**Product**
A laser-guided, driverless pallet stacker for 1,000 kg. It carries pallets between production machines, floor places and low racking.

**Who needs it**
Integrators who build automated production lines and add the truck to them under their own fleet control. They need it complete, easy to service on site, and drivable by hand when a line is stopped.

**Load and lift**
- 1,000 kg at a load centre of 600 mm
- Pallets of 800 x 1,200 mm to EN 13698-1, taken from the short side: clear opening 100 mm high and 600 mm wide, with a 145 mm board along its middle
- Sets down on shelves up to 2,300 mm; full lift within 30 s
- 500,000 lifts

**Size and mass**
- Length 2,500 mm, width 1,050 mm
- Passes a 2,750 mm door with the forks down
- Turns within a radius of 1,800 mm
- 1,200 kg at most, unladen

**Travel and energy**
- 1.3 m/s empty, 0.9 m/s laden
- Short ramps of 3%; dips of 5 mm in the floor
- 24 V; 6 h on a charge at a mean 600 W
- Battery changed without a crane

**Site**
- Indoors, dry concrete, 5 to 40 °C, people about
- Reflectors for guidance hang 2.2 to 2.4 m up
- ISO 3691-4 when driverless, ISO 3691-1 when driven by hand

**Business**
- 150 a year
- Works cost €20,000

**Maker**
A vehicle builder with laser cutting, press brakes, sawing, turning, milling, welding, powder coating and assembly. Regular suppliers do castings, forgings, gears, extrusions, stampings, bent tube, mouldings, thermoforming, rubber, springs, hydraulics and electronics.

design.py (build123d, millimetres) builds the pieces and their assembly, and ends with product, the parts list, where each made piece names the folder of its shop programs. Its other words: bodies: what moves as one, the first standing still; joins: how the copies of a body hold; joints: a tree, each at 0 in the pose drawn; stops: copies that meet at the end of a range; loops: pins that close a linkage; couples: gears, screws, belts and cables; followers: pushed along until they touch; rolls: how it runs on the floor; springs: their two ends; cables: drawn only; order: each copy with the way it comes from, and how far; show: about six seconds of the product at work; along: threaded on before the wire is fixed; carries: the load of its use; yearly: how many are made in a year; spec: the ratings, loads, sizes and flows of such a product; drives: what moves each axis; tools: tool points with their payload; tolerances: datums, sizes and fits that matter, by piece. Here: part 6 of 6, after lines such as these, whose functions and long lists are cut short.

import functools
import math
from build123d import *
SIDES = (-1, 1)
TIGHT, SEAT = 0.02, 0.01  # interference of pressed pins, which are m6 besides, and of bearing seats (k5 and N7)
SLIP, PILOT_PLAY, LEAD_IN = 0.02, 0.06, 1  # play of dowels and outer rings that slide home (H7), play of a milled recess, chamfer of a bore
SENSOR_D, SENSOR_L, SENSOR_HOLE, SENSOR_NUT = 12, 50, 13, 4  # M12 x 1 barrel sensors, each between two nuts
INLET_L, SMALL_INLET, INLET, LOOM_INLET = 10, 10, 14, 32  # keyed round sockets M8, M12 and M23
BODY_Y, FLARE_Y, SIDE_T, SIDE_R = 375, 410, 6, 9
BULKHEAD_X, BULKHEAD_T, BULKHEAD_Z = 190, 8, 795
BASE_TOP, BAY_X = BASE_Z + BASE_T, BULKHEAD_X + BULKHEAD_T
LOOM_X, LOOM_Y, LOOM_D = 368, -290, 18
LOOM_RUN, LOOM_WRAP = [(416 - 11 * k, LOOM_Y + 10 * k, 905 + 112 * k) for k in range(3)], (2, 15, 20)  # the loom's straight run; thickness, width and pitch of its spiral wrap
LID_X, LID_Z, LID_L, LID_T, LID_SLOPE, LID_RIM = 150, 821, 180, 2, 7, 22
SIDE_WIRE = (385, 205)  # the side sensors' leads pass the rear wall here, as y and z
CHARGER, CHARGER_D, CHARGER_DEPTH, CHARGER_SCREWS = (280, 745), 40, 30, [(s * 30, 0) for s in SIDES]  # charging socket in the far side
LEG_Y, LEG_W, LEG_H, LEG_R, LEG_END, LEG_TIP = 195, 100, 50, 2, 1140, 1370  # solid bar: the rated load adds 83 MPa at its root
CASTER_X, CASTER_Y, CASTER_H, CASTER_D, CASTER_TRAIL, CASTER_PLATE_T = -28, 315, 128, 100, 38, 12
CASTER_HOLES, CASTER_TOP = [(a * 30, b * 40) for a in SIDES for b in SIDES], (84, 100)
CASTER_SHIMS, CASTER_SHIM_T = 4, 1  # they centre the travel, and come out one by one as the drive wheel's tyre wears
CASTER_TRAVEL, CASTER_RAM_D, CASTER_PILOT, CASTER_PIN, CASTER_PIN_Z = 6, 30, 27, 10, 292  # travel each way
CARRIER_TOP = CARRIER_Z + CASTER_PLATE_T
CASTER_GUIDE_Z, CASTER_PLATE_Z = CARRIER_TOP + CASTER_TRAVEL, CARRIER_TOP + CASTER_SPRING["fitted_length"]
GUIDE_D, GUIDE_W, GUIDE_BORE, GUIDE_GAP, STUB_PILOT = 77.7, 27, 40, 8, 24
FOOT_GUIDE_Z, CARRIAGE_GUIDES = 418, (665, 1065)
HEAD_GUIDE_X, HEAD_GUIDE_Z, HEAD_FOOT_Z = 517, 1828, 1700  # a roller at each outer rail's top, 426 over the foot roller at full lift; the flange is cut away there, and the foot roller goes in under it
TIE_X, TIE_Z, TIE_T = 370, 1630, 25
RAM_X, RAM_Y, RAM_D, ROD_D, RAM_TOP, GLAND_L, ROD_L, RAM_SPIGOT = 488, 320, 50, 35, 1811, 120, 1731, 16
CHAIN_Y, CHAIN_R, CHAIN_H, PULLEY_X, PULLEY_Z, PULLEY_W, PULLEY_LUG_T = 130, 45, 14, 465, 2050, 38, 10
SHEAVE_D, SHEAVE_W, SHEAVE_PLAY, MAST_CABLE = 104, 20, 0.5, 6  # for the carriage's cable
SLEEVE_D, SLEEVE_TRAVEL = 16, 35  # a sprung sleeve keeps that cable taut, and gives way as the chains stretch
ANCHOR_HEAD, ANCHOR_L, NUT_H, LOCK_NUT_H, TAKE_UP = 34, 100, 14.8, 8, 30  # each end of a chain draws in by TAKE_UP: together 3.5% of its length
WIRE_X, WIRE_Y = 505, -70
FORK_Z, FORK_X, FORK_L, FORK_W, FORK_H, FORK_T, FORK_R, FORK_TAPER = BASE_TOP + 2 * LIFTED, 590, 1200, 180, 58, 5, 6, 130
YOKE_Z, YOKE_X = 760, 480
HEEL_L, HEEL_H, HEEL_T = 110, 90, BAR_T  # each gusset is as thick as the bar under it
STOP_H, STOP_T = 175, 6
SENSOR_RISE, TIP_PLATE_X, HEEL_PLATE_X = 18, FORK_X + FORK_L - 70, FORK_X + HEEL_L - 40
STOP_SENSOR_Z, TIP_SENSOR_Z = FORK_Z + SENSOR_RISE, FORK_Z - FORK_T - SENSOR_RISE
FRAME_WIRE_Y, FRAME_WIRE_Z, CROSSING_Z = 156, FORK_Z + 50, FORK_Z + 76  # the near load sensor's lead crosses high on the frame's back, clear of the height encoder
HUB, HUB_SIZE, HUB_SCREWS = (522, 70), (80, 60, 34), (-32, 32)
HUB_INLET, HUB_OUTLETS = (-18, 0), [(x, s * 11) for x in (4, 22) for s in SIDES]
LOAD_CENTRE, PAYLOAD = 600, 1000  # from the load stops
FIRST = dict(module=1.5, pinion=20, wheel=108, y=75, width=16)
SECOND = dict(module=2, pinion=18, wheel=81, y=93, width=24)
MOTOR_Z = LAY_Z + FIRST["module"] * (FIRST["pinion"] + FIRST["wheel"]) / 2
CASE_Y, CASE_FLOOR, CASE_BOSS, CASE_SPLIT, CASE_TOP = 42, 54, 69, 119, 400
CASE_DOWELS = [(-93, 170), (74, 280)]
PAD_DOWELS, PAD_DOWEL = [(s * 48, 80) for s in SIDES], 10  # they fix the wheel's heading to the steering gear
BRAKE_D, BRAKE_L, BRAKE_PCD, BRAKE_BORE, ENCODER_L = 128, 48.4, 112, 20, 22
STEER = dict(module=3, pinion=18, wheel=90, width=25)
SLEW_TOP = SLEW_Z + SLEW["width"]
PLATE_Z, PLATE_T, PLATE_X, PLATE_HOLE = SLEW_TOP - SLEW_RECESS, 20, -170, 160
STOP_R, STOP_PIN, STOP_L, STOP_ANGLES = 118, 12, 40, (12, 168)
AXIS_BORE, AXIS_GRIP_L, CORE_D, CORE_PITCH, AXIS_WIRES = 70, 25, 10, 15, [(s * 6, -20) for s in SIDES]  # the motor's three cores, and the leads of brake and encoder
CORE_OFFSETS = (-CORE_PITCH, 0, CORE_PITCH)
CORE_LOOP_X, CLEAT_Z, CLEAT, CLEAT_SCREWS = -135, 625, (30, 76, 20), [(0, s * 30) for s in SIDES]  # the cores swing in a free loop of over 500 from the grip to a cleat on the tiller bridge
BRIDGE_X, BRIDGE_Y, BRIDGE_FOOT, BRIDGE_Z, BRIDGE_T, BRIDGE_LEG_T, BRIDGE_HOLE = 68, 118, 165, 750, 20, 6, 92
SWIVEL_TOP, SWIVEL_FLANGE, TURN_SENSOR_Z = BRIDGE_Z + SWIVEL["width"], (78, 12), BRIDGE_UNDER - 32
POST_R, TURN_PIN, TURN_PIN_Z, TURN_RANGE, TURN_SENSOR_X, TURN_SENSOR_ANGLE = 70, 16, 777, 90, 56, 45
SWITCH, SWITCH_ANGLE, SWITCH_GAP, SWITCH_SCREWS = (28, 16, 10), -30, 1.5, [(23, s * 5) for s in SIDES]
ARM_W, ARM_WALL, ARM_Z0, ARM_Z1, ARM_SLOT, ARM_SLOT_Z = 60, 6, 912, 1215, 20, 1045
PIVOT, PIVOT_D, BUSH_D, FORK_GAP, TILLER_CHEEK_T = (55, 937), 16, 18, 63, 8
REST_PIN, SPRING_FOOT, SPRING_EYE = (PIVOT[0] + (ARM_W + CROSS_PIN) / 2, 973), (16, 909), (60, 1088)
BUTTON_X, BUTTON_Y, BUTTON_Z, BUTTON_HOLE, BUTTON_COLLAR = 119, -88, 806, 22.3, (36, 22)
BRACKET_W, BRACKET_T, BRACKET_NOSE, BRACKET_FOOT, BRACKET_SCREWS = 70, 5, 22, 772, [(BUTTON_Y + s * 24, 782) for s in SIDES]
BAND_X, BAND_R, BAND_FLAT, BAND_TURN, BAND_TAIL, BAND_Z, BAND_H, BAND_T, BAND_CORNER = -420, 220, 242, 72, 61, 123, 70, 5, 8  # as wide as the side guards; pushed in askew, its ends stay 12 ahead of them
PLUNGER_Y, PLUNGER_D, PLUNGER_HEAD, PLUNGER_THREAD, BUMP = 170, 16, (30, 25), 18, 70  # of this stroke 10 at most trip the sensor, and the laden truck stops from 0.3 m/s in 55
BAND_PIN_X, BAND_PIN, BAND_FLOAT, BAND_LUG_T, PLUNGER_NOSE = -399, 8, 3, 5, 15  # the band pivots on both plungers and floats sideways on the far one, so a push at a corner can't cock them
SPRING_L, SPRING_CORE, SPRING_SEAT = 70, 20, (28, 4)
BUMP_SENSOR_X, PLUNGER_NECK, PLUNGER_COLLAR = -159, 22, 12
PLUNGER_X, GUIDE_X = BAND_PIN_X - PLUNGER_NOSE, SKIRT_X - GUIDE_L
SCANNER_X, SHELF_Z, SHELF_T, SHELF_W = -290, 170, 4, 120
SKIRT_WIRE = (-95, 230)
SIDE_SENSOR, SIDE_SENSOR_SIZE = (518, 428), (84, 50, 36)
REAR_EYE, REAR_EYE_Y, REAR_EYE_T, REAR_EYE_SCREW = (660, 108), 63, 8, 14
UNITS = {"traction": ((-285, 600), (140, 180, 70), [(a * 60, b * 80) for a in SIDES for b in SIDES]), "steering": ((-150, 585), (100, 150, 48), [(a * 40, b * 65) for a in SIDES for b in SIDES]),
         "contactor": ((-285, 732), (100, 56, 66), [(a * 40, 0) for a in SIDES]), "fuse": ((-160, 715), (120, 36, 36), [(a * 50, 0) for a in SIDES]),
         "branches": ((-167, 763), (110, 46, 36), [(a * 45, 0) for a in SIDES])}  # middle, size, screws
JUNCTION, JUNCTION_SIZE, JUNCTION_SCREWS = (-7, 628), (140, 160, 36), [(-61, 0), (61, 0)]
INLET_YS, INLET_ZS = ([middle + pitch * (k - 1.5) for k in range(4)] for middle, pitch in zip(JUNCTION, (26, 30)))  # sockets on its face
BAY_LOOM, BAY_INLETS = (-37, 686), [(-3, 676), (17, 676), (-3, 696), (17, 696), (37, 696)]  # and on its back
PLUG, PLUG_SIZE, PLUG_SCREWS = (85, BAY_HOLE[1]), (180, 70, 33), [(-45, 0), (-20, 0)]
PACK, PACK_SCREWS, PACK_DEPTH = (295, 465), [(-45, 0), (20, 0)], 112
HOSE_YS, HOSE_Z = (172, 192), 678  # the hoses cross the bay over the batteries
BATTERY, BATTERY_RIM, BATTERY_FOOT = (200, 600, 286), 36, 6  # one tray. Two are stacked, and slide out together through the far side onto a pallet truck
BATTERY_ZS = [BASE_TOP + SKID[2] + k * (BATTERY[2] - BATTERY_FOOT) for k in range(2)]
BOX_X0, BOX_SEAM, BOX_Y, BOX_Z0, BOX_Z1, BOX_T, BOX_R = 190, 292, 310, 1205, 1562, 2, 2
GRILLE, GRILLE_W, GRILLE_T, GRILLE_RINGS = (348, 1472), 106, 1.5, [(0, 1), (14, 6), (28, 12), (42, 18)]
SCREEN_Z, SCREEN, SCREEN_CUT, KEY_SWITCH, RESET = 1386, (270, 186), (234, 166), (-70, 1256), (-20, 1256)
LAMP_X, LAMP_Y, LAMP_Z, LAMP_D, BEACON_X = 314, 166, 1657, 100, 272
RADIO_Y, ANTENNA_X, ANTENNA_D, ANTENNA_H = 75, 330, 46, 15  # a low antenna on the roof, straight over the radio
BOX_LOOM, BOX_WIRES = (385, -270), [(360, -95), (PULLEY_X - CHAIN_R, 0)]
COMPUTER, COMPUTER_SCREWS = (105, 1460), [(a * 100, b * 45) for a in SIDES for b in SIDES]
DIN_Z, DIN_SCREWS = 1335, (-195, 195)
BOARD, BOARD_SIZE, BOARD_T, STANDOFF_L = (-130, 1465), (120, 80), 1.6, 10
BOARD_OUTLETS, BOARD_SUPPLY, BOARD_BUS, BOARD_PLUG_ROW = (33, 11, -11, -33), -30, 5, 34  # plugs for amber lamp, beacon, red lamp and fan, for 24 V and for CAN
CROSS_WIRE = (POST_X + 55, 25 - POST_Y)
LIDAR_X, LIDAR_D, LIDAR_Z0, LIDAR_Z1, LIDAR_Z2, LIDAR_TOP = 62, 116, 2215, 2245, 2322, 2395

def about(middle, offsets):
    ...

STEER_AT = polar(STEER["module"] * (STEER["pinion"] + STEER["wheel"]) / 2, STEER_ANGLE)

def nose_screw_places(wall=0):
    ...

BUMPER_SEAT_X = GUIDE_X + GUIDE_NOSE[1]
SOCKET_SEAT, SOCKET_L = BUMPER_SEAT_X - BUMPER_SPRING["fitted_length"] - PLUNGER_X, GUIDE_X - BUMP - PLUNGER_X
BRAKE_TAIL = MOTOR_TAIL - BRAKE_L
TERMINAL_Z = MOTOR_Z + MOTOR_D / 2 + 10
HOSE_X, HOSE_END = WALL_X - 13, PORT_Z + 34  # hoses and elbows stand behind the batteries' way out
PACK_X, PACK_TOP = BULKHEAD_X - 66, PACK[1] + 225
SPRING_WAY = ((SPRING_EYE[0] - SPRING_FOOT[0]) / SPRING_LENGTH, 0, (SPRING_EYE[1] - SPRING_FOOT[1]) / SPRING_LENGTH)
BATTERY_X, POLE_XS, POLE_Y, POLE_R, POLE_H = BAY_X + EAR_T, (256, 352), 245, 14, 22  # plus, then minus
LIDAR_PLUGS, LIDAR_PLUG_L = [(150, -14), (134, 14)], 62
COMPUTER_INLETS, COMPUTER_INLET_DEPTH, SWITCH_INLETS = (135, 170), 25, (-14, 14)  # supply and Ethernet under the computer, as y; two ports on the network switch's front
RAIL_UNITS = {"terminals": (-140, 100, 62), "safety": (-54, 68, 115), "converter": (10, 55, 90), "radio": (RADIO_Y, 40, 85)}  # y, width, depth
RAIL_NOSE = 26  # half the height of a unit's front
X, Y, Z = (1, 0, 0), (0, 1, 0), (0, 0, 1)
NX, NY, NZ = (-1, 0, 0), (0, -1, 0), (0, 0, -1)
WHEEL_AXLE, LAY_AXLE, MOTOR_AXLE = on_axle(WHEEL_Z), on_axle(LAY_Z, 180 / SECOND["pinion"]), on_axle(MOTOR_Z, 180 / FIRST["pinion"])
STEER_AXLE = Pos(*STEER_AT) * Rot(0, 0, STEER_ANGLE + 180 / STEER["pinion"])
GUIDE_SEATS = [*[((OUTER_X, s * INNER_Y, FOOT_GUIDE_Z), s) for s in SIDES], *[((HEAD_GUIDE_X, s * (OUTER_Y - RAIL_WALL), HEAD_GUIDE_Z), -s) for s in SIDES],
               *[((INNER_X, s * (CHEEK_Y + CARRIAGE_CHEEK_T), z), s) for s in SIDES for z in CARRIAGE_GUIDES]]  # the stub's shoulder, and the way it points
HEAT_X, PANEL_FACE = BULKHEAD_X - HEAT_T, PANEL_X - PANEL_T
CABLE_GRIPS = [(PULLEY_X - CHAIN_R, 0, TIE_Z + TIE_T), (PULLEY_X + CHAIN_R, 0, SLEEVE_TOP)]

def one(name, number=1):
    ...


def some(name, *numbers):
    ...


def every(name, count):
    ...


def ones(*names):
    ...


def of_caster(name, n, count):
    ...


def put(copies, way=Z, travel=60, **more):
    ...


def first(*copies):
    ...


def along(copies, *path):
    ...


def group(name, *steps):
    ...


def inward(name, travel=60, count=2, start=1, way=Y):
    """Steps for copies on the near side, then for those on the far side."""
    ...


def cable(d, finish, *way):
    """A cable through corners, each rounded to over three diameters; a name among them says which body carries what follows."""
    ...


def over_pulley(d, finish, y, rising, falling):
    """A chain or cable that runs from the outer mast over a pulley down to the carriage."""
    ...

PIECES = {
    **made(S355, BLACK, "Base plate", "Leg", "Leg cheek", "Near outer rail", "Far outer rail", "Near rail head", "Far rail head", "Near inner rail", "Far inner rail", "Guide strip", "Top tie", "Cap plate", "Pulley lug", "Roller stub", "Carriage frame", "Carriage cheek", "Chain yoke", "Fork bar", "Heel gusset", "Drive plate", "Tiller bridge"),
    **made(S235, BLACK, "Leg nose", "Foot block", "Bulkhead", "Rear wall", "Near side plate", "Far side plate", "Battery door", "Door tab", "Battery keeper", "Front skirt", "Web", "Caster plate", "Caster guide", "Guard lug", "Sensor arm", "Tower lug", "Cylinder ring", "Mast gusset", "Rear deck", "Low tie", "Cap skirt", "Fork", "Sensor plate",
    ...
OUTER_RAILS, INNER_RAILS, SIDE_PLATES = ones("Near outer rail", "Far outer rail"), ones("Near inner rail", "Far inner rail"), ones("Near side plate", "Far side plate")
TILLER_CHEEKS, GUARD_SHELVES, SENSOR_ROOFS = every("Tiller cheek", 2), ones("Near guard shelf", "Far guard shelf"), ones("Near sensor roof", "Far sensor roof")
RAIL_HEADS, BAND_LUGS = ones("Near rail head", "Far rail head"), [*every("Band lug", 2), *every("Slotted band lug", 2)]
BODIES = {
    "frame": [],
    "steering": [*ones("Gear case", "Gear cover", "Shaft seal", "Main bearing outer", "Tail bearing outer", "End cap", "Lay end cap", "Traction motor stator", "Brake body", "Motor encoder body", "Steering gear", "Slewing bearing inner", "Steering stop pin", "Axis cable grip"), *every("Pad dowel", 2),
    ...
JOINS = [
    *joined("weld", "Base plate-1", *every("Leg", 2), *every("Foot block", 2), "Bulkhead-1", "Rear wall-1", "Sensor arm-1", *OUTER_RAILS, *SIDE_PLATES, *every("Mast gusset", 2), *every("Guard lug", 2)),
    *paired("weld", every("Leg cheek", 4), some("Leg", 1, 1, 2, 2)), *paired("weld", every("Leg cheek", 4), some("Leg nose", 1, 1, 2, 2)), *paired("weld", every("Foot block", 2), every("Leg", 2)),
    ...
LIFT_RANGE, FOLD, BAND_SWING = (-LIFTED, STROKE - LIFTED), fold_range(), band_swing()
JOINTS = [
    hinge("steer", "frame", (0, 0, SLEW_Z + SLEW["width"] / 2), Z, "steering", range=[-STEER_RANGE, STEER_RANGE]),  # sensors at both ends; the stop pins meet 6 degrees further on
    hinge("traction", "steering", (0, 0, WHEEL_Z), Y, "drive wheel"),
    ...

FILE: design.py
# Supply rails
#   B+ 24 V, 226 A with all three motors at their rating, 351 A for seconds: two batteries in series, plug 350 A (the isolator), main fuse 250 A, main contactor 400 A; 50 mm2, and 35 mm2 on to traction controller and pump.
#      B- returns from each unit through the traction controller's stud to the plug.
#   Steering 24 V, 21 A, 47 A peak: from the contactor's output by a copper link to a 50 A branch fuse, then 10 mm2 to the steering controller, and 10 mm2 back to B-.
#   Charging 28.8 V, 40 A: a wall charger, through the fused socket in the far side; 10 mm2. Plus joins the main fuse's output through a 50 A branch fuse, minus the truck's half of the plug,
#      so the pair is fused at both ends and dead when the plug is pulled. The socket's pilot contact goes to the safety controller and bars travel.
#   Control 24 V, 10 A: from the main fuse's output by a copper link to a 10 A branch fuse, then through junction box and loom to terminals and key switch.
#   Clean 24 V, 5 A: DC converter to computer, network switch, lidar, touchscreen and interface board.
# Loads and inputs
#   Traction motor 1.5 kW, 75 A, 200 A peak: traction controller, three torsion-rated single cores of 25 mm2 down the steering axis; its brake (1.25 A) and encoder go the same way.
#   Steering motor 400 W, with encoder: steering controller, one hybrid cable; two limit sensors go to the junction box.
#   Pump 2.2 kW, 130 A: its own relay behind the main contactor; relay and lowering valve are switched through the junction box.
#   CAN, one line with 120 ohm at each end: interface board, computer, terminals (with a stub to the safety controller), loom, junction box, traction controller, steering controller.
#      It carries the computer's commands to traction, steering, pump and valve, and brings back speed, angles and height.
#   Tiller head, tiller encoder, height encoder: junction box, CAN. Load and fork tip sensors: carriage hub, cable over the sheave, terminals, safety controller, which reports them on CAN.
#   Safety controller, through junction box, loom, terminals and one multicore lead. In: stop button, bumper sensors, scanner and fold switch on two channels each; the motor encoder's second output;
#      fork height, side and rear sensors, pilot contact and the contactor's mirror contact. Key switch and reset button have leads of their own. Out: contactor, brake coil, valve, and the scanner's field set.
#      Automatic: the tiller must stand upright. The scanner's field grows with speed, to 800 beyond the bumper; forks first, or with the forks raised, speed is held to 0.3 m/s under side and rear sensors,
#      so the truck can back off an obstacle. By hand: the tiller must lie in its drive zone, and the scanner is muted. Stop button and bumper act in both; a stop or a change of mode needs the reset button.
#   Lamps, beacon and fan: interface board, on CAN. Speaker and touchscreen: computer. Lidar: Ethernet and clean 24 V.
# The first two cables are leaf chains BL534, the fourth is the height encoder's wire and the next two are hydraulic hoses. Outside their free loops cables are tied down every 200 mm; ties, lugs and plugs aren't drawn
RED, DARK, GREY = "red rubber", "black rubber", "grey rubber"
MAIN_LEAD, BRANCH_LEAD = 13, 11
FRONTS = {name: HEAT_X - size[2] for name, (_, size, _) in UNITS.items()}
PLUG_X, PLUG_FACE, PLUG_IN, PLUG_OUT, PLUS_Z, MINUS_Z = BAY_X + PLUG_SIZE[2] / 2, BAY_X + PLUG_SIZE[2], PLUG[0] + PLUG_SIZE[0] / 2, PLUG[0] - PLUG_SIZE[0] / 2, PLUG[1] + 15, PLUG[1] - 15
LOWER_POLE, UPPER_POLE = (z + BATTERY[2] - BATTERY_RIM + 12 for z in BATTERY_ZS)
LEAD_Y, FORK_WIRE_Y, CLEAT_Y = BATTERY[1] / 2 + 28, LEG_Y - LEG_W / 2 - 4, -BRIDGE_Y - CLEAT[2] / 2
CHAIN_END = TIE_T + NUT_H + TAKE_UP + ANCHOR_HEAD
RAIL_TOP, RAIL_BOTTOM, BOARD_X = DIN_Z + 45, DIN_Z - 45, PANEL_FACE - STANDOFF_L - BOARD_T
BOARD_TOP, BOARD_BOTTOM = BOARD[1] + BOARD_PLUG_ROW, BOARD[1] - BOARD_PLUG_ROW
OUTLET_YS, SUPPLY_Y, BUS_Y = [BOARD[0] - x for x in BOARD_OUTLETS], BOARD[0] - BOARD_SUPPLY, BOARD[0] - BOARD_BUS


def to_junction(column, row, turn=100):
    """The last corner of a lead, and its socket on the junction box's face."""
    return [(x, INLET_YS[column], INLET_ZS[row]) for x in (turn, BULKHEAD_X - JUNCTION_SIZE[2] - INLET_L)]


def from_bay(socket, turn=260):
    """The last corner of a lead in the battery bay, and its socket on the junction box's back."""
    return [(x, *socket) for x in (turn, BULKHEAD_X + INLET_L)]


def from_hub(socket, turn):
    """A socket of the carriage's hub, and the first corner under it."""
    return [(*about(HUB, [socket])[0], z) for z in (YOKE_Z - HUB_SIZE[2] - INLET_L, turn)]


def from_pole(k, z):
    return [(POLE_XS[k], y, z) for y in (POLE_Y + POLE_R, LEAD_Y)]


def to_switch(k):
    y, _, deep = RAIL_UNITS["radio"]
    return [(PANEL_FACE - deep - out, y, DIN_Z + SWITCH_INLETS[k]) for out in (60, INLET_L)]


def to_computer(k, turn):
    return [(PANEL_FACE - COMPUTER_INLET_DEPTH, COMPUTER_INLETS[k], z) for z in (turn, COMPUTER[1] - 60 - INLET_L)]


def hose(k, port_x, *run):
    """From the manifold's side, up and over the batteries, and down behind them to a cylinder."""
    y, s, z = HOSE_YS[k], SIDES[k], PACK[1] + 25
    return cable(12, DARK, (port_x, PACK[0] - 63, z), (port_x, y, z), (port_x, y, HOSE_Z), (HOSE_X, y, HOSE_Z), *[(HOSE_X, *p) for p in run], (HOSE_X, s * RAM_Y, 300), (HOSE_X, s * RAM_Y, HOSE_END))


def from_branch(k, turn):
    """The output of the steering, charging or control fuse, and the first corner before it."""
    y, z = UNITS["branches"][0]
    return [(x, y + 26 * (k - 1), z) for x in (FRONTS["branches"], turn)]


def to_safety(x, y, turn):
    return [(x, RAIL_UNITS["safety"][0] + y, z) for z in (turn, RAIL_BOTTOM)]


def motor_core(k):
    x, z, y = CORE_OFFSETS[k], CLEAT_Z + CORE_OFFSETS[k], UNITS["traction"][0][0] - 35 * (k - 1)
    return cable(CORE_D, DARK, (FRONTS["traction"], y, 570), (45, y, 570), (45, CLEAT_Y - 70, z), (50, CLEAT_Y, z), (CORE_LOOP_X, CLEAT_Y, z), (CORE_LOOP_X, 0, z), (x, 0, z), "steering", (x, 0, SLEW_TOP), (x, 0, TERMINAL_Z))


def axis_lead(k, finish, y_end, z_end):
    """The lead of brake or motor encoder; it loops inside the motor's cores."""
    (x, y), z, loop_x, leg_y = AXIS_WIRES[k], INLET_ZS[1] + 8 * k, CORE_LOOP_X + 15, BRIDGE_LEG_T + 3 - BRIDGE_Y
    return cable(4, finish, *to_junction(k, 1)[::-1], (55 - 25 * k, leg_y, z), (loop_x, leg_y, z), (loop_x, y, z), (x, y, z), "steering", (x, y, SLEW_TOP), (x, y, 392), (x, y_end, 392), (x, y_end, z_end))


def lidar_cable(k, *end):
    (x, y), (hole_x, hole_y), shift = LIDAR_PLUGS[k], BOX_WIRES[0], 5.2 * k - 2.6
    top = LIDAR_TOP + LIDAR_PLUG_L - 8
    return cable(5, DARK, (x + 7, y, top), (x + 24, y, top), (280, -70 + shift, 2240), (275, -80 + shift, 2175), (205, -80 + shift, 2140), (205, CROSS_WIRE[1] + shift, 2020), (CROSS_WIRE[0], CROSS_WIRE[1] + shift, 1950), (CROSS_WIRE[0], CROSS_WIRE[1] + shift, 1840),
                 (hole_x, hole_y + shift, 1680), (hole_x, hole_y + shift, 1505), *end)


CABLES = [
    *[over_pulley(CHAIN_H, "blackened steel", s * CHAIN_Y, [["frame", [PULLEY_X - CHAIN_R, s * CHAIN_Y, TIE_Z + CHAIN_END], list(Z)]], [["carriage", [PULLEY_X + CHAIN_R, s * CHAIN_Y, YOKE_Z + CHAIN_END], list(NZ)]]) for s in SIDES],  # leaf chains BL534
    over_pulley(MAST_CABLE, DARK, 0, cable(MAST_CABLE, DARK, (392, -160, RAIL_BOTTOM), (392, -160, 1240), (*BOX_WIRES[1], 1240), (*BOX_WIRES[1], 1690))["through"],
                cable(MAST_CABLE, DARK, "cable sleeve", CABLE_GRIPS[1], "carriage", (PULLEY_X + CHAIN_R, 0, 645), *from_hub(HUB_INLET, 645)[::-1])["through"]),
    cable(1.5, "steel", (WIRE_X, WIRE_Y, BASE_TOP + 76), "carriage", (WIRE_X, WIRE_Y, YOKE_Z - 16)),
    hose(0, 100, (HOSE_YS[0], 420), (-RAM_Y, 420)), hose(1, 140, (HOSE_YS[1], 500)),
    # batteries and charging
    cable(MAIN_LEAD, RED, *from_pole(0, UPPER_POLE), (PLUG_X, LEAD_Y, PLUS_Z), (PLUG_X, PLUG_IN, PLUS_Z)),
    cable(MAIN_LEAD, DARK, *from_pole(0, LOWER_POLE), *from_pole(1, UPPER_POLE)[::-1]),  # link between the trays
    cable(MAIN_LEAD, DARK, *from_pole(1, LOWER_POLE), (392, LEAD_Y, MINUS_Z), (PLUG_X, 240, MINUS_Z), (PLUG_X, PLUG_IN, MINUS_Z)),
    cable(7, RED, *from_branch(1, 112), (112, -110, PLUG[1]), (112, -35, PLUG[1]), (CHARGER[0] - 9, -35, PLUG[1]), (CHARGER[0] - 9, 230, CHARGER[1] + 6), (CHARGER[0] - 9, BODY_Y - CHARGER_DEPTH, CHARGER[1] + 6)),
    cable(7, DARK, (PLUG_FACE, PLUG_OUT + 20, MINUS_Z), (CHARGER[0] + 9, PLUG_OUT + 20, MINUS_Z), (CHARGER[0] + 9, 230, CHARGER[1] + 6), (CHARGER[0] + 9, BODY_Y - CHARGER_DEPTH, CHARGER[1] + 6)),

    cable(4, GREY, (CHARGER[0], BODY_Y - CHARGER_DEPTH, CHARGER[1] - 10), (CHARGER[0], 320, CHARGER[1] - 10), (CHARGER[0], 290, BAY_INLETS[4][1]), *from_bay(BAY_INLETS[4], CHARGER[0])),
    # power
    cable(MAIN_LEAD, RED, (PLUG_X, PLUG_OUT, PLUS_Z), (PLUG_X, -52, PLUS_Z), (96, -52, PLUS_Z), (96, -140, 715), (FRONTS["fuse"], -140, 715)),
    cable(MAIN_LEAD, RED, (FRONTS["fuse"], -182, 715), (72, -182, 715), (72, -268, 732), (FRONTS["contactor"], -268, 732)),
    cable(MAIN_LEAD, DARK, (PLUG_X, PLUG_OUT, MINUS_Z), (PLUG_X, -52, MINUS_Z), (84, -52, MINUS_Z), (84, -160, 685), (60, -255, 660), (FRONTS["traction"], -255, 660)),
    cable(BRANCH_LEAD, RED, (FRONTS["contactor"], -302, 724), (70, -302, 724), (70, -302, 652), (FRONTS["traction"], -302, 652)),
    cable(BRANCH_LEAD, RED, (FRONTS["contactor"], -302, 748), (78, -302, 748), (86, -200, 778), (86, 275, 778), (PACK_X - 15, 275, 720), (PACK_X - 15, 275, PACK_TOP)),
    cable(BRANCH_LEAD, DARK, (FRONTS["traction"], -255, 640), (40, -255, 640), (40, -255, 778), (86, -140, 791), (86, 310, 791), (PACK_X + 5, 310, 720), (PACK_X + 5, 310, PACK_TOP)),
    *[motor_core(k) for k in range(3)],
    cable(BRANCH_LEAD, RED, (164, -182, 733), (164, -182, 740)), cable(BRANCH_LEAD, RED, (158, -255, 749), (158, -202, 749)),  # links from main fuse and contactor to the branch fuses
    cable(7, RED, *from_branch(0, 104), (104, -196, 700), (104, -185, 600), (FRONTS["steering"], -185, 600)),  # steering's B+
    cable(7, DARK, (FRONTS["traction"], -240, 545), (85, -240, 545), (85, -170, 545), (FRONTS["steering"], -170, 545)),  # and its B-
    cable(9, DARK, (FRONTS["steering"], -135, 535), (95, -135, 535), (95, 10, 525), (STEER_AT[0], 52, 525), (STEER_AT[0], 52, 590), (STEER_AT[0], STEER_AT[1] - 30, 590)),
    # the junction box's face, row by row from below
    cable(6, DARK, (SCANNER_X, -50, 140), (SCANNER_X, SKIRT_WIRE[0], 140), (SCANNER_X, *SKIRT_WIRE), (-160, *SKIRT_WIRE), (-160, SKIRT_WIRE[0], 320), (-184, SKIRT_WIRE[0], 400), (-184, SKIRT_WIRE[0], 570), (50, SKIRT_WIRE[0], 570), *to_junction(0, 0)),
    *[cable(4, GREY, (BUMP_SENSOR_X, s * 237, BAND_Z), (BUMP_SENSOR_X, s * 255, BAND_Z), (BUMP_SENSOR_X, s * 255, 545), (-100, s * 60, 545), (50, s * 60, 545), *to_junction(2 + s, 0)) for s in SIDES],
    cable(4, GREY, (STOP_R, 0, PLATE_Z - 7 + SENSOR_L), (STOP_R, 0, 545), *to_junction(2, 0)),
    axis_lead(0, RED, BRAKE_TAIL + 15, MOTOR_Z + BRAKE_D / 2 - 0.5), axis_lead(1, GREY, BRAKE_TAIL - 12, MOTOR_Z + 27.5),
    cable(4, GREY, (-STOP_R, 0, PLATE_Z - 7 + SENSOR_L), (-STOP_R, 0, 530), (-60, 45, 530), (40, 45, 570), *to_junction(2, 1)),
    cable(5, GREY, (BULKHEAD_X - PACK_DEPTH - 30, PACK[0] - 12, PACK[1] + 34), (BULKHEAD_X - PACK_DEPTH - 30, PACK[0] - 12, 540), (78, 190, INLET_ZS[1]), *to_junction(3, 1, 78)),  # valve and pump relay
    cable(5, GREY, (FRONTS["steering"], -125, 630), (100, -125, 630), *to_junction(0, 2)),  # CAN
    cable(6, GREY, (122, -215, 650), (122, -180, 650), (86, -130, 650), *to_junction(1, 2, 86)),
    cable(4, GREY, "tiller yoke", (108, SWITCH[2] - FORK_GAP / 2, 906), (108, -4, 906), (75, -4, 891), (0, -4, 891), (0, -4, TURN_SENSOR_Z), "frame", (0, -4, 660), (-100, -4, 660), (-100, 80, 660), (10, 80, 660), *to_junction(2, 2, 65)),  # fold switch
    cable(4, GREY, (42, 0, TURN_SENSOR_Z + 18), (70, 0, TURN_SENSOR_Z + 18), (88, INLET_YS[3], 690), *to_junction(3, 2, 88)),
    cable(5, RED, *from_branch(2, 125), (125, -112, 720), (118, -100, 673), *to_junction(0, 3, 112)),  # control supply
    cable(5, RED, (BUTTON_X + 6, BUTTON_Y, BUTTON_Z - 48), (BUTTON_X + 8, BUTTON_Y, 706), (100, INLET_YS[1], 706), *to_junction(1, 3)),  # stop button
    cable(6, DARK, "tiller", (75, 15, ARM_Z1), (75, 15, 985), "tiller yoke", (72, 15, 893), (0, 4, 893), (0, 4, TURN_SENSOR_Z), "frame", (0, 4, 673), (-90, 4, 673), (-90, 70, 673), (20, 70, 673), *to_junction(2, 3, 65)),
    cable(4, GREY, (138, -285, 760), (138, -285, 778), (138, INLET_YS[3], 778), (104, INLET_YS[3], 745), *to_junction(3, 3, 104)),  # contactor's coil
    # its back
    *[cable(4, GREY, (SIDE_SENSOR[0] - SIDE_SENSOR_SIZE[0] / 2, s * SIDE_SENSOR[1], SIDE_WIRE[1]), (458, s * SIDE_SENSOR[1], SIDE_WIRE[1]), *[(x, s * SIDE_WIRE[0], SIDE_WIRE[1]) for x in (458, 414)], (408, s * 380, 706), (400, 7 + s * 40, 706), *from_bay(BAY_INLETS[2 + k]))
      for k, s in enumerate(SIDES)],
    cable(4, GREY, (WIRE_X - 32, WIRE_Y, 96), (WIRE_X - 48, WIRE_Y, 96), (WIRE_X - 48, -6, 94), (428, -6, 94), (428, -6, 520), *from_bay(BAY_INLETS[0], 420)),
    cable(4, GREY, (REAR_EYE[0] - 28, REAR_EYE_Y + 22, 93), (560, REAR_EYE_Y + 22, 93), (470, 8, 93), (428, 8, 93), (428, 8, 520), *from_bay(BAY_INLETS[1], 420)),
    cable(LOOM_D, DARK, *from_bay(BAY_LOOM, LOOM_X)[::-1], (LOOM_X, LOOM_Y, BAY_LOOM[1]), (LOOM_X, LOOM_Y, 846), *LOOM_RUN, (*BOX_LOOM, 1168), (*BOX_LOOM, DIN_Z), (BOX_LOOM[0], -190, DIN_Z)),  # loom
    # carriage
    *[cable(4, GREY, "carriage", *start, (HUB[0] + 15, s * FRAME_WIRE_Y, FRAME_WIRE_Z), (603, s * FRAME_WIRE_Y, FRAME_WIRE_Z), (615, s * LEG_Y, STOP_SENSOR_Z),
            (HEEL_PLATE_X + STOP_T + 15 - SENSOR_L, s * LEG_Y, STOP_SENSOR_Z))
      for s, start in zip(SIDES, ([*from_hub(HUB_OUTLETS[0], CROSSING_Z), (558, 15, CROSSING_Z), (558, -115, CROSSING_Z)], from_hub(HUB_OUTLETS[1], FRAME_WIRE_Z)))],
    *[cable(4, GREY, "carriage", *from_hub(HUB_OUTLETS[2 + k], 650), (560, s * FORK_WIRE_Y, 650), (560, s * FORK_WIRE_Y, FORK_Z - 14), (TIP_PLATE_X - 90, s * FORK_WIRE_Y, FORK_Z - 14), (TIP_PLATE_X - 55, s * LEG_Y, TIP_SENSOR_Z),
            (TIP_PLATE_X + STOP_T + 15 - SENSOR_L, s * LEG_Y, TIP_SENSOR_Z)) for k, s in enumerate(SIDES)],
    # control box
    lidar_cable(0, (262, RAIL_UNITS["radio"][0], 1410), *to_switch(1)), lidar_cable(1, (340, RAIL_UNITS["converter"][0], 1430), (342, RAIL_UNITS["converter"][0], RAIL_TOP)),
    cable(9, GREY, (385, -112, RAIL_BOTTOM), (385, -112, 1245), *to_safety(370, 10, 1245)),  # the safety controller's multicore lead
    cable(4, RED, (396, -96, RAIL_BOTTOM), (396, -96, 1268), (385, RAIL_UNITS["converter"][0], 1268), (385, RAIL_UNITS["converter"][0], RAIL_BOTTOM)),
    cable(4, RED, (382, 28, RAIL_BOTTOM), (382, 28, 1262), *to_computer(0, 1262)),
    cable(4, RED, (360, 28, RAIL_BOTTOM), (360, 28, 1268), (360, 70, 1268), (360, 70, RAIL_BOTTOM)),
    cable(5, GREY, *to_switch(0)[::-1], (262, COMPUTER_INLETS[1], 1321), *to_computer(1, 1321)),
    cable(3, DARK, (ANTENNA_X, RADIO_Y, BOX_Z1 - 16), (ANTENNA_X, RADIO_Y, DIN_Z + RAIL_NOSE + INLET_L)),  # the antenna's coaxial lead
    cable(6, GREY, (PANEL_FACE - 45, COMPUTER[0], 1440), (BOX_X0 + 40, COMPUTER[0], 1440)),
    cable(4, RED, (BOX_X0 + 45, KEY_SWITCH[0] - 4, KEY_SWITCH[1]), (280, KEY_SWITCH[0] - 4, KEY_SWITCH[1]), (380, -140, KEY_SWITCH[1]), (380, -140, RAIL_BOTTOM)),  # key switch: supply
    *[cable(4, GREY, (BOX_X0 + 45, y, z), *to_safety(330, y - RAIL_UNITS["safety"][0], z)) for y, z in ((KEY_SWITCH[0] + 4, KEY_SWITCH[1]), (RESET[0] - 4, RESET[1]))],  # mode and reset
    cable(4, GREY, (385, 20, COMPUTER[1] + 60), (385, 20, 1538), (345, 20, 1538), (335, 200, 1500), (335, -220, 1490), (GRILLE[0], -240, GRILLE[1]), (GRILLE[0], 42 - BOX_Y, GRILLE[1])),
    cable(4, RED, (380, -12, RAIL_TOP), (380, -12, 1402), (BOARD_X - 6, SUPPLY_Y, 1402), (BOARD_X - 6, SUPPLY_Y, BOARD_BOTTOM)),
    cable(4, GREY, (380, COMPUTER[0] - 110, 1460), (380, -40, 1460), (BOARD_X + 2, -45, 1394), (BOARD_X - 6, BUS_Y, 1394), (BOARD_X - 6, BUS_Y, BOARD_BOTTOM)),  # CAN from the computer to the board
    cable(5, GREY, (368, COMPUTER[0] - 110, 1460), (368, -40, 1460), (368, -165, 1408), (378, -170, RAIL_TOP)),  # and to the terminals, for the drives
    *[cable(4, GREY, (BOARD_X - 6, OUTLET_YS[k], BOARD_TOP), (BOARD_X - 6, OUTLET_YS[k], 1524), (330, OUTLET_YS[k], 1526), (x, y, 1526), (x, y, BOX_Z1 - 16)) for k, (x, y) in enumerate(((LAMP_X, -LAMP_Y), (BEACON_X, 0), (LAMP_X, LAMP_Y)))],
    cable(4, GREY, (BOARD_X - 6, OUTLET_YS[3], BOARD_TOP), (BOARD_X - 6, OUTLET_YS[3], 1532), (GRILLE[0] - 20, 250, 1532), (GRILLE[0], 260, GRILLE[1]), (GRILLE[0], BOX_Y - BOX_T - 25, GRILLE[1])),
]


def pulley_steps(n):
    way, back = ((0, s * SIDES[n - 1], 0) for s in (1, -1))
    outer, inner, washers = (some(name, 2 * n - 1, 2 * n) for name in ("Pulley bearing outer", "Pulley bearing inner", "Pulley washer"))
    return [along(one("Chain keeper", n), [66 * w for w in back], (0, 0, -150)),
            group(f"pulley {n}", first(one("Chain pulley", n)), put([outer[0], inner[0]], back, 30), put(one("Pulley spacer", n), way, 30), put([outer[1], inner[1]], way, 30), put(washers[0], back, 10), put(washers[1], way, 10)),
            put(f"@pulley {n}", NZ, 120), along(one("Pulley pin", n), [70 * w for w in back], (-80, 0, 0)), put(one("Pulley circlip", n), way, 10)]


def caster_steps(n):
    return [put(one("Caster bush", 2 * n - 1), NZ, 30), put(one("Caster bush", 2 * n), Z, 60),
            group(f"caster {n}", first(one("Caster carrier", n)), put(one("Caster ram", n), Z, 20), *[put(shim, NZ, 10) for shim in of_caster("Caster shim", n, CASTER_SHIMS)[::-1]],
                  put([one(f"Caster {part}", n) for part in ("top", "fork", "wheel")], NZ, 20), put(of_caster("Caster bolt", n, len(CASTER_HOLES)), NZ, 20), put(one("Caster spring", n), Z, 170)),
            put(f"@caster {n}", NZ, 320), put(one("Caster pin", n), NX)]


def plunger_steps(n):
    return [group(f"plunger {n}", first(one("Bumper plunger", n)), put(one("Bumper socket", n), NX, 80)), put(f"@plunger {n}", X, 40), put(one("Band pin", n), Z, 40), put(one("Bumper spring", n), X, 220)]


def roller_steps(n):
    outer, inner, washers = (some(name, 2 * n - 1, 2 * n) for name in ("Roller bearing outer", "Roller bearing inner", "Roller washer"))
    return [group(f"load roller {n}", first(one("Load roller", n)), put([outer[0], inner[0]], NY, 30), put(one("Bearing spacer", n), Y, 70), put([outer[1], inner[1]], Y, 30), put(washers[0], NY, 10), put(washers[1], Y, 10)),
            put(f"@load roller {n}", Z, 100), put(one("Roller axle", n), NY, 115), put(one("Axle circlip", n), Y, 10)]


def guide_steps(*numbers):
    return [put([one(f"Guide roller {part}", n) for part in ("hub", "ring")], (0, GUIDE_SEATS[n - 1][1], 0), 40) for n in numbers]


def anchor_steps(n):
    return [group(f"anchor {n}", first(one("Chain anchor", n)), put(one("Anchor nut", 2 * n - 1), NZ, 75)), put(f"@anchor {n}", Z, 60), put(one("Anchor nut", 2 * n), NZ, 35), put(one("Anchor lock nut", n), NZ, 20)]


def into_bay(z):
    return (0, 0, LID_Z + 5 - z), (0, -800, 0)


def sensor_steps(copy, n, way):
    return [group(f"sensor {n}", first(copy), put(one("Sensor nut", 2 * n - 1), way, 45)), put(f"@sensor {n}", way, 35), put(one("Sensor nut", 2 * n), [-w for w in way], 20)]


ORDER = [
    # Each weldment is finished and coated before anything is fitted to it; its welding stands here in the same group as its fitting
    # chassis and outer mast
    first("Base plate-1"), put(every("Leg", 2), NZ), *inward("Foot block"), put("Sensor arm-1", NZ, 120), put(every("Leg cheek", 4), X), put(every("Leg nose", 2), X), put("Bulkhead-1", NX), put(every("Battery keeper", 2), X), put("Rear wall-1"), put(some("Door tab", 3, 4), NX),
    put(OUTER_RAILS, X), put(RAIL_HEADS), put("Roller stub-3", Y), put("Roller stub-4", NY), put(every("Mast gusset", 2), X), put("Top tie-1", NX), *inward("Tower lug"), *inward("Cylinder ring"), put(every("Web", 2), NX), put("Drive plate-1"),
    *[step for n, s in zip((1, 2), SIDES) for step in (group(f"caster mount {n}", first(one("Caster plate", n)), put(one("Caster guide", n), Z, 120)), put(f"@caster mount {n}", (0, s, 0)))],  # each is welded and bored on the bench
    put(every("Box stud", 4), NX, 20), put(every("Guard lug", 2)), put(SIDE_PLATES[0], NY), put(SIDE_PLATES[1], Y), put(some("Door tab", 1, 2), NY, 20), put("Front skirt-1", NX),
    *[put(one("Cover boss", k + 1), tuple(place.z_axis.direction), 40) for k, place in enumerate(nose_screw_places())],
    group("inner mast", first("Cap plate-1"), put(every("Pulley lug", 6), NZ), put("Cap skirt-1", NX, 180), put(INNER_RAILS, NZ), put(every("Guide strip", 2), NZ), put("Low tie-1", NX), *inward("Roller stub"), *guide_steps(1, 2), *pulley_steps(1), *pulley_steps(2),
          along("Cable keeper-1", (0, -44, 0), (0, 0, -150)), put("Cable sheave-1", NZ, 120), along("Sheave pin-1", (0, -48, 0), (-80, 0, 0)), put("Pulley circlip-3", Y, 10),
          group("carriage", first("Carriage frame-1"), put("Chain yoke-1", NX), put(every("Carriage cheek", 2), NX), *inward("Roller stub", count=4, start=5),
                *[step for n in (1, 2) for step in (group(f"fork {n}", first(one("Fork", n)), put(some("Fork bar", 2 * n - 1, 2 * n), NZ, 70), put(one("Sensor plate", n), NZ, 70), put(one("Sensor plate", n + 2))), put(f"@fork {n}", X))],
                put(every("Heel gusset", 4), Z), put(every("Load stop", 2), X), *guide_steps(5, 6, 7, 8), *anchor_steps(3), *anchor_steps(4), *inward("Backrest bolt", count=4),
                put("Carriage sensor hub-1", NZ), put(every("Hub screw", 2), NZ, 40), put("Wire end-1", NZ, 20), put(every("Carriage bush", 2), NX, 30),
                group("cable sleeve", first("Cable sleeve-1"), put("Cable spring-1", Z, 120)), put("@cable sleeve", NZ), put("Sleeve circlip-1", Z, 20), put("Mast gland-2", Z, 15),
                *[step for n in (1, 2) for step in sensor_steps(one("Load sensor", n), 4 + n, NX) + sensor_steps(one("Fork tip sensor", n), 6 + n, NX)]),
          put("@carriage", NZ, 700)),
    # running gear
    put("Skirt bush-1", NX, 15), put(every("Side bush", 2), X, 15), put("Bay bush-1", NX, 15), put("Mast gland-1", Z, 15), put(every("Battery skid", 2), Z, 800), put(every("Skid screw", 6), Z, 800),
    *roller_steps(1), *roller_steps(2), *caster_steps(1), *caster_steps(2),
    # bumper
    *sensor_steps("Proximity sensor-3", 3, NY), *sensor_steps("Proximity sensor-4", 4, Y),
    group("bumper band", first("Bumper band-1"), put(BAND_LUGS, X), *plunger_steps(1), *plunger_steps(2)),
    *[step for n in (1, 2) for step in (group(f"guide {n}", first(one("Bumper guide", n)), put(one("Guide bush", 2 * n - 1), X, 20), put(one("Guide bush", 2 * n), NX, 20)), put(f"@guide {n}", NX))],
    put(every("Guide screw", 6), NX, 30), put("Scanner shelf-1", NX), put(every("Shelf screw", 2), NX, 20),
    put(ones("Safety scanner", "Safety scanner window"), NX, 120), put(every("Scanner screw", 4), Z, 20), put("@bumper band", NX, 200), put(every("Plunger head", 2), X), put(every("Plunger head screw", 2), X),
    # drive unit and steering
    put(some("Steering stop pin", 2, 3), Z), *sensor_steps("Proximity sensor-1", 1, Z), *sensor_steps("Proximity sensor-2", 2, Z),
    group("drive unit", first("Gear case-1"), put(every("Case dowel", 2), Y, 20), put(ones("Main bearing outer", "Main bearing inner"), NY, 40), put("Shaft seal-1", NY, 20),
          put("Wheel shaft-1", NY, 110),  # a tube backs the cone while the shaft is pressed in
          group("motor", first(*ones("Traction motor stator", "Traction motor rotor")), put(ones("Motor key", "Brake key"), tuple(MOTOR_AXLE.x_axis.direction), 10), put("Motor pinion-1", Y, 30), put("Motor pinion washer-1", Y, 10), put("Motor pinion screw-1", Y, 20),
                put(ones("Brake body", "Brake disc"), NY, 80), put(every("Brake screw", 3), NY, 70), put(ones("Motor encoder body", "Motor encoder disc"), NY, 40), put(every("Encoder screw", 2), NY, 40),
                put("Encoder set screw-1", tuple(MOTOR_AXLE.x_axis.direction), 10)),
          put("@motor", NY, 70), put(every("Motor screw", 4), Y, 100),
          group("lay shaft", first("Lay shaft-1"), put("Lay key-1", tuple(LAY_AXLE.x_axis.direction), 10), put("Lay gear-1", NY, 50), put(ones("Lay bearing outer", "Lay bearing inner"), NY, 20)), put("@lay shaft", Y, 80), along("Wheel key-1", (0, 0, 8), (0, 40, 0)), put("Wheel gear-1", Y, 50),
          put([one("Lay bearing outer", 2), one("Lay bearing inner", 2)], Y, 20), put("Lay end cap-1", NY, 15), put("Gear cover-1", Y, 30),  # the wheel gear can't pass this bearing, so it is pressed on now, against an anvil through the case's floor
          put(every("Gear cover screw", 8), Y, 30), put("Tail shim-1", Y, 40), put(ones("Tail bearing outer", "Tail bearing inner"), Y, 40), put("Tail washer-1", Y, 20), put("Tail bolt-1", Y, 40), put("End cap-1", Y, 15),
          put(every("Oil plug", 2), Y, 20), put("Drive wheel-1", NY, 180), put(every("Wheel screw", 5), NY, 60),
          put(every("Pad dowel", 2), Z, 20), put("Steering gear-1"), put(every("Case screw", 4)), put("Steering stop pin-1"), put("Axis cable grip-1")),
    put(ones("Slewing bearing inner", "Slewing bearing outer"), NZ, 450), put(every("Outer ring screw", 12), NZ), put("@drive unit", NZ, 480), put(every("Inner ring screw", 12)),
    group("steering motor", first(*ones("Steering motor", "Steering motor output")), put("Steering key-1", tuple(STEER_AXLE.x_axis.direction), 10), put("Steering pinion-1", NZ), put("Steering pinion washer-1", NZ, 10), put("Steering pinion screw-1", NZ, 20)),
    put("@steering motor", Z, 100), put(every("Steering motor screw", 4), Z, 30),
    # power and lift
    put("Power pack-1", Z, 700), put(every("Pack screw", 2), NX, 130), put("Heat plate-1", NX), put(every("Heat plate screw", 4), NX, 25),
    put(ones("Traction controller", "Steering controller", "Main contactor", "Main fuse", "Branch fuses", "Junction box"), NX), put(every("Unit screw", 14), NX, 90), put(every("Junction screw", 2), NX, 40),
    put("Height encoder-1"), put(every("Height encoder screw", 2), Z, 30), put("Rear sensor-1", Y, 30), put(every("Rear sensor screw", 4), NY, 20),
    *[put([one("Lift cylinder barrel", n), one("Lift cylinder plunger", n), one("Bleed screw", n)], Z, 1700) for n in (1, 2)], put(every("Cylinder washer", 2), NZ), put(every("Cylinder screw", 2), NZ, 70), put(every("Hose elbow", 2), NX), *anchor_steps(1), *anchor_steps(2),
    along(every("Wear pad", 2), (14, 0, 0), (0, 0, 80)), *guide_steps(3, 4), put(every("Spherical washer", 2)), put(every("Conical seat", 2)),
    along("@inner mast", (0, 0, HEAD_FOOT_Z + GUIDE_D / 2 + 6 - FOOT_GUIDE_Z), (400, 0, 0)), put(every("Plunger shim", 2)), put(every("Plunger bolt", 2)),
    # control box and lidar tower
    group("control box", first("Box back-1"), put(every("Panel boss", 4), NX), put(some("Box tab", 1, 2), Z, 20), put(some("Box tab", 3, 4), NZ, 20), *inward("Box side"),
          put("Loom gland-2", NZ, 15), put("Loom gland nut-2", Z, 15), put(every("Box gland", 2), Z, 15), put(every("Box gland nut", 2), NZ, 15), put("Mounting panel-1", NX, 160), put(every("Panel screw", 4), NX, 25), put(ones("Navigation computer", "Mounting rail"), NX, 160), put(every("Computer screw", 4), NX, 70),
          put(every("Rail screw", 2), NX, 20), put(ones("Terminal row", "Safety controller", "DC converter", "Network switch"), NX, 130), put(every("Standoff", 4), NX, 20), put("Interface board-1", NX, 130), put(every("Board screw", 4), NX, 15),
          put("Speaker-1", Y, 30), put("Fan-1", NY, 30), *inward("Grille", 15), *inward("Grille screw", 20, 8), put([one("Lamp body"), one("Amber lamp lens")], Z, 30), put([one("Lamp body", 2), one("Red lamp lens")], Z, 30), put(some("Lamp nut", 1, 2), NZ, 25),
          put("Antenna-1", Z, 30), put("Antenna nut-1", NZ, 25)),
    put("@control box", NX, 300), put(every("Box washer", 4), NX, 20), put(every("Box nut", 4), NX, 20),
    group("box front", first("Box front-1"), put("Box top-1"), put("Box bottom-1", NZ), put(ones("Touchscreen", "Touchscreen glass"), NX), put(every("Screen screw", 4), X, 20), put(ones("Key switch", "Reset button"), NX), put(ones("Key switch nut", "Reset button nut"), X),
          put(ones("Beacon base", "Beacon lens"), Z, 30), put("Lamp nut-3", NZ, 25)),
    put("@box front", NX, 200), put(some("Box front screw", 1, 2), NZ, 15), put(some("Box front screw", 3, 4), Z, 15),
    group("tower", first("Cross plate-1"), put(every("Tower arm", 2), NZ), put("Tower bush-1", Z, 15), put(every("Post clamp", 2), NZ), put(every("Collar screw", 8), NZ, 50)), put("@tower", NX, 120), *inward("Tower bolt", 25, 12),
    group("lidar mast", first("Lidar platform-1"), put(every("Post flange", 2), NZ), put(some("Collar screw", *range(9, 17)), NZ, 50), put(every("Lidar post", 2), NZ), put(some("Post set screw", 5, 7), X, 20), put(some("Post set screw", 6, 8), NY, 20),
          put("Lidar bracket-1"), put(every("Bracket screw", 2), Z, 20), put(ones("Lidar housing", "Lidar window", "Lidar cap", "Lidar data plug", "Lidar power plug"), NX, 120), put(every("Lidar screw", 4), X, 20)),
    put("@lidar mast", Z, 220), put(some("Post set screw", 1, 3), X, 20), put(some("Post set screw", 2, 4), NY, 20),
    # tiller
    group("tiller bridge", first("Tiller bridge-1"), put(every("Bridge leg", 2), NZ), put(some("Tiller stop pin", 2, 3)),
          group("tiller shaft", first("Tiller shaft-1"), put(ones("Tiller bearing inner", "Tiller bearing outer"), Z, 110), put(every("Tiller shaft screw", 8), NZ, 30), put("Tiller stop pin-1", X)), put("@tiller shaft"),
          put(every("Tiller bearing screw", 8), Z, 90), put(ones("Tiller encoder body", "Tiller encoder ring"), NZ, 40), put(every("Tiller encoder screw", 2), NZ, 30), put("Encoder set screw-2", X, 10),
          put(ones("Detent body", "Detent ball"), NX, 40), put("Cable cleat-1", NY, 20), put(every("Cleat screw", 2), NY, 40)),
    put("@tiller bridge", Z, 300), put(every("Bridge screw", 4), Z, 30),
    put("Slot cover-1"), along(every("Slot cover screw", 2), (-60, 0, 0), (0, -500, 0)),
    group("tiller yoke", first("Tiller column-1"), put(TILLER_CHEEKS), put("Fold switch-1", X), put(every("Fold switch screw", 2), NY, 20)), put("@tiller yoke", Z, 20), put(every("Column screw", 4), Z, 180),
    group("tiller", first("Tiller arm-1"), put("Tiller cam-1", NZ, 20), put(every("Arm rib", 2), NX, 20), *inward("Tiller bush", 20), along(ones("Gas spring rod", "Gas spring tube"), [-220 * w for w in SPRING_WAY]), put(every("Eye spacer", 2), Z, 150), put("Spring eye pin-1", Y, 70),
          put([*ones("Tiller head", "Belly switch"), *every("Tiller throttle", 2), *every("Tiller button", 2)], Z, 70), put(every("Head screw", 2), NX, 40)),
    put("@tiller", Z, 120), put("Tiller pin-1", NY, 95), put("Tiller circlip-1", Y, 10), put(every("Foot spacer", 2), NX, 90), put(every("Cheek pin", 2), NY, 90),
    # stop button and battery bay
    group("stop button", first("Button bracket-1"), put(ones("Stop button body", "Stop button head")), put("Stop button nut-1", NZ, 50)), put("@stop button", Z, 100),
    along(every("Button bracket screw", 2), (30, 0, 0), *into_bay(BRACKET_FOOT)),
    *[along(copies, (45, 0, 0), *into_bay(PLUG[1] - 30)) for copies in ("Battery plug-1", every("Plug screw", 2))], put("Charging socket-1", Y, 40), put(every("Charging socket screw", 2), Y, 20),
    group("deck", first("Rear deck-1"), put(every("Deck nut", 4), NX, 10), put("Loom gland-1", Z, 15), put("Loom gland nut-1", NZ, 15)), put("@deck", Z, 180), along(every("Deck screw", 4), (30, 0, 0), (0, 0, -140), (1300, 0, 0)),
    {"put": ones("Loom wrap"), "in_place": "wound"},
    # the trays are stacked beside the wired truck, and slide in on the skids with their leads and their half of the plug
    group("batteries", first("Battery-1"), put("Battery-2")), put("@batteries", Y, 800), *[along(every(name, 2), (30, 0, 0), (0, 150, 0)) for name in ("Battery washer", "Battery bolt")],
    put("Battery door-1", Y), put(every("Door screw", 4), Y, 20),
    # covers, side guards and load
    put("Nose cover-1", NX, 400), *[put(one(name, k + 1), tuple(place.z_axis.direction), 25) for k, place in enumerate(nose_screw_places()) for name in ("Cover sleeve", "Cover screw")],
    *[step for n, s in zip((1, 2), SIDES) for step in (
        group(f"side guard {n}", first(GUARD_SHELVES[n - 1]), put(one("Guard rail", n), NZ), put(SENSOR_ROOFS[n - 1], (0, -s, 0), 20), put(one("Rail plug", 2 * n - 1), NX, 20), put(one("Rail plug", 2 * n), X, 20),
              put([one("Side sensor", n), one("Side sensor window", n)], (0, s, 0)), put(some("Side sensor screw", 2 * n - 1, 2 * n), NZ, 20)),
        put(f"@side guard {n}", (0, s, 0), 100), put([*some("Guard bolt", 2 * n - 1, 2 * n), one("Roof bolt", n)], (0, s, 0), 20))],
    group("lid", first("Battery lid-1"), put(["Lid rib-1", *every("Lid fork", 2)], NZ)), put("@lid", Z, 60), put("Steel bin-1", Z, 200),
]


def raised(height):
    return {"lift": height, **{name: round(math.degrees(-height / CHAIN_R)) for name in ("pulley 1", "pulley 2", "sheave")}}


def dowelled(*holes):
    return {"general": "ISO 2768-mK", "features": [{"at": [x, y, z], "d": d, "position": 0.04} for x, y, z, d in holes]}


product = {
    "name": "Laser-guided autonomous pallet stacker AGV, 1000 kg",
    "yearly": 150,
    "pieces": PIECES,
    "bodies": BODIES,
    "joins": JOINS,
    "joints": JOINTS,
    "stops": [
        {"joint": "lift", "at": LIFT_RANGE[0], "between": ones("Lift cylinder plunger", "Lift cylinder barrel")}, {"joint": "lift", "at": LIFT_RANGE[1], "between": ones("Lift cylinder plunger", "Lift cylinder barrel")},
        {"joint": "tiller turn", "at": -TURN_RANGE, "between": some("Tiller stop pin", 1, 2)}, {"joint": "tiller turn", "at": TURN_RANGE, "between": some("Tiller stop pin", 1, 3)},
        {"joint": "tiller fold", "at": 0, "between": ones("Tiller arm", "Cheek pin")}, {"joint": "tiller fold", "at": FOLD, "between": ones("Tiller arm", "Foot spacer")},
        *[{"joint": f"bumper plunger {n}", "at": end, "between": pair} for n in (1, 2) for end, pair in ((0, [one("Plunger head", n), "Front skirt-1"]), (BUMP, [one("Bumper socket", n), one("Bumper guide", n)]))],
        *[{"joint": f"caster ram {n}", "at": s * CASTER_TRAVEL, "between": [one(name, n), one("Caster guide", n)]} for n in (1, 2) for s, name in zip(SIDES, ("Caster pin", "Caster carrier"))],
        {"joint": "cable sleeve", "at": 0, "between": ones("Sleeve circlip", "Chain yoke")}, {"joint": "cable sleeve", "at": SLEEVE_TRAVEL, "between": ones("Cable sleeve", "Chain yoke")},
    ],
    "loops": [
        {"between": ["gas spring tube", "tiller"], "at": [SPRING_EYE[0], 0, SPRING_EYE[1]], "axis": list(Y)},
        {"between": ["bumper", "bumper plunger 2"], "at": [BAND_PIN_X, PLUNGER_Y, BAND_Z], "axis": list(Z), "type": "slot", "along": list(Y)},
    ],
    "followers": [{"joint": "detent ball", "between": ones("Detent ball", "Tiller shaft"), "toward": -1}],
    "couples": [
        {"follows": "lay shaft", "drive": "traction", "ratio": -SECOND["wheel"] / SECOND["pinion"], "between": ones("Lay shaft", "Wheel gear")},
        {"follows": "rotor", "drive": "lay shaft", "ratio": -FIRST["wheel"] / FIRST["pinion"], "between": ones("Motor pinion", "Lay gear")},
        {"follows": "steering pinion", "drive": "steer", "ratio": -STEER["wheel"] / STEER["pinion"], "between": ones("Steering pinion", "Steering gear")},
        {"follows": "carriage", "drive": "lift", "ratio": 1, "cable": True},  # pulled by the two leaf chains, which run from the outer mast over pulleys on the inner one
    ],

    "springs": [
        *[{"copy": one("Bumper spring", k + 1), "from": ["frame", [BUMPER_SEAT_X, s * PLUNGER_Y, BAND_Z]], "to": [f"bumper plunger {k + 1}", [PLUNGER_X + SOCKET_SEAT, s * PLUNGER_Y, BAND_Z]]} for k, s in enumerate(SIDES)],
        *[{"copy": one("Caster spring", k + 1), "from": ["frame", [CASTER_X, s * CASTER_Y, CASTER_PLATE_Z]], "to": [f"caster ram {k + 1}", [CASTER_X, s * CASTER_Y, CARRIER_TOP]]} for k, s in enumerate(SIDES)],
        {"copy": "Cable spring-1", "from": ["carriage", [PULLEY_X + CHAIN_R, 0, YOKE_Z]], "to": ["cable sleeve", [PULLEY_X + CHAIN_R, 0, YOKE_Z - SPRING_L]]},
    ],
    "rolls": {"along": list(NX), "wheels": [["traction", "Drive wheel-1"], *[[f"load roller {n}", one("Load roller", n)] for n in (1, 2)], *[[f"caster wheel {n}", one("Caster wheel", n)] for n in (1, 2)]]},
    "drives": [
        {"joint": "traction", "by": ones("Traction motor stator", "Traction motor rotor"), "rated": 110, "peak": 300, "speed": 740, "brake": True},
        {"joint": "steer", "by": ones("Steering motor", "Steering motor output"), "rated": 150, "peak": 450, "speed": 60},
        {"joint": "lift", "by": ones("Lift cylinder barrel", "Lift cylinder plunger"), "rated": 26000, "peak": 28800, "speed": 50},  # one cylinder is named, and the forces are those of both, at 135 and 150 bar
    ],
    "tools": [{"on": "Fork-1", "at": [FORK_X + HEEL_L + STOP_T + LOAD_CENTRE, -LEG_Y, FORK_Z], "payload_kg": PAYLOAD}],  # both forks share the load
    "carries": [{"on": every("Fork", 2), "newtons": 9.81 * PAYLOAD}],
    "tolerances": {
        "Gear case": dowelled(*[(x, y, -5, 6 - SEAT) for x, y in CASE_DOWELS], *[(-x, CASE_TOP - 5, y - CASE_SPLIT, PAD_DOWEL - SEAT) for x, y in PAD_DOWELS]),
        "Gear cover": dowelled(*[(x, y, 5, 6 + SLIP) for x, y in CASE_DOWELS]),
        "Steering gear": dowelled(*[(x, y, CASE_TOP + 5, PAD_DOWEL + SLIP) for x, y in PAD_DOWELS]),
    },
    "cables": CABLES,
    "order": ORDER,
    "show": [{"move": {"roll": 500, **raised(-130)}, "seconds": 1.5}, {"move": raised(750), "seconds": 2}, {"light": True, "seconds": 0.3}, {"move": {"steer": 60, "tiller fold": 50}, "seconds": 1},
             {"move": {"steer": 0, "tiller fold": 0}, "seconds": 1}, {"move": {"roll": 0, **raised(0)}, "seconds": 1.5},
             {"move": {"bumper plunger 1": BUMP, "bumper plunger 2": BUMP / 2}, "seconds": 0.3}, {"move": {"bumper plunger 1": 0, "bumper plunger 2": 0}, "seconds": 0.3}],
    "spec": {"grams": 1030000, "volts": 24, "watts": 600, "run_hours": 6},
}
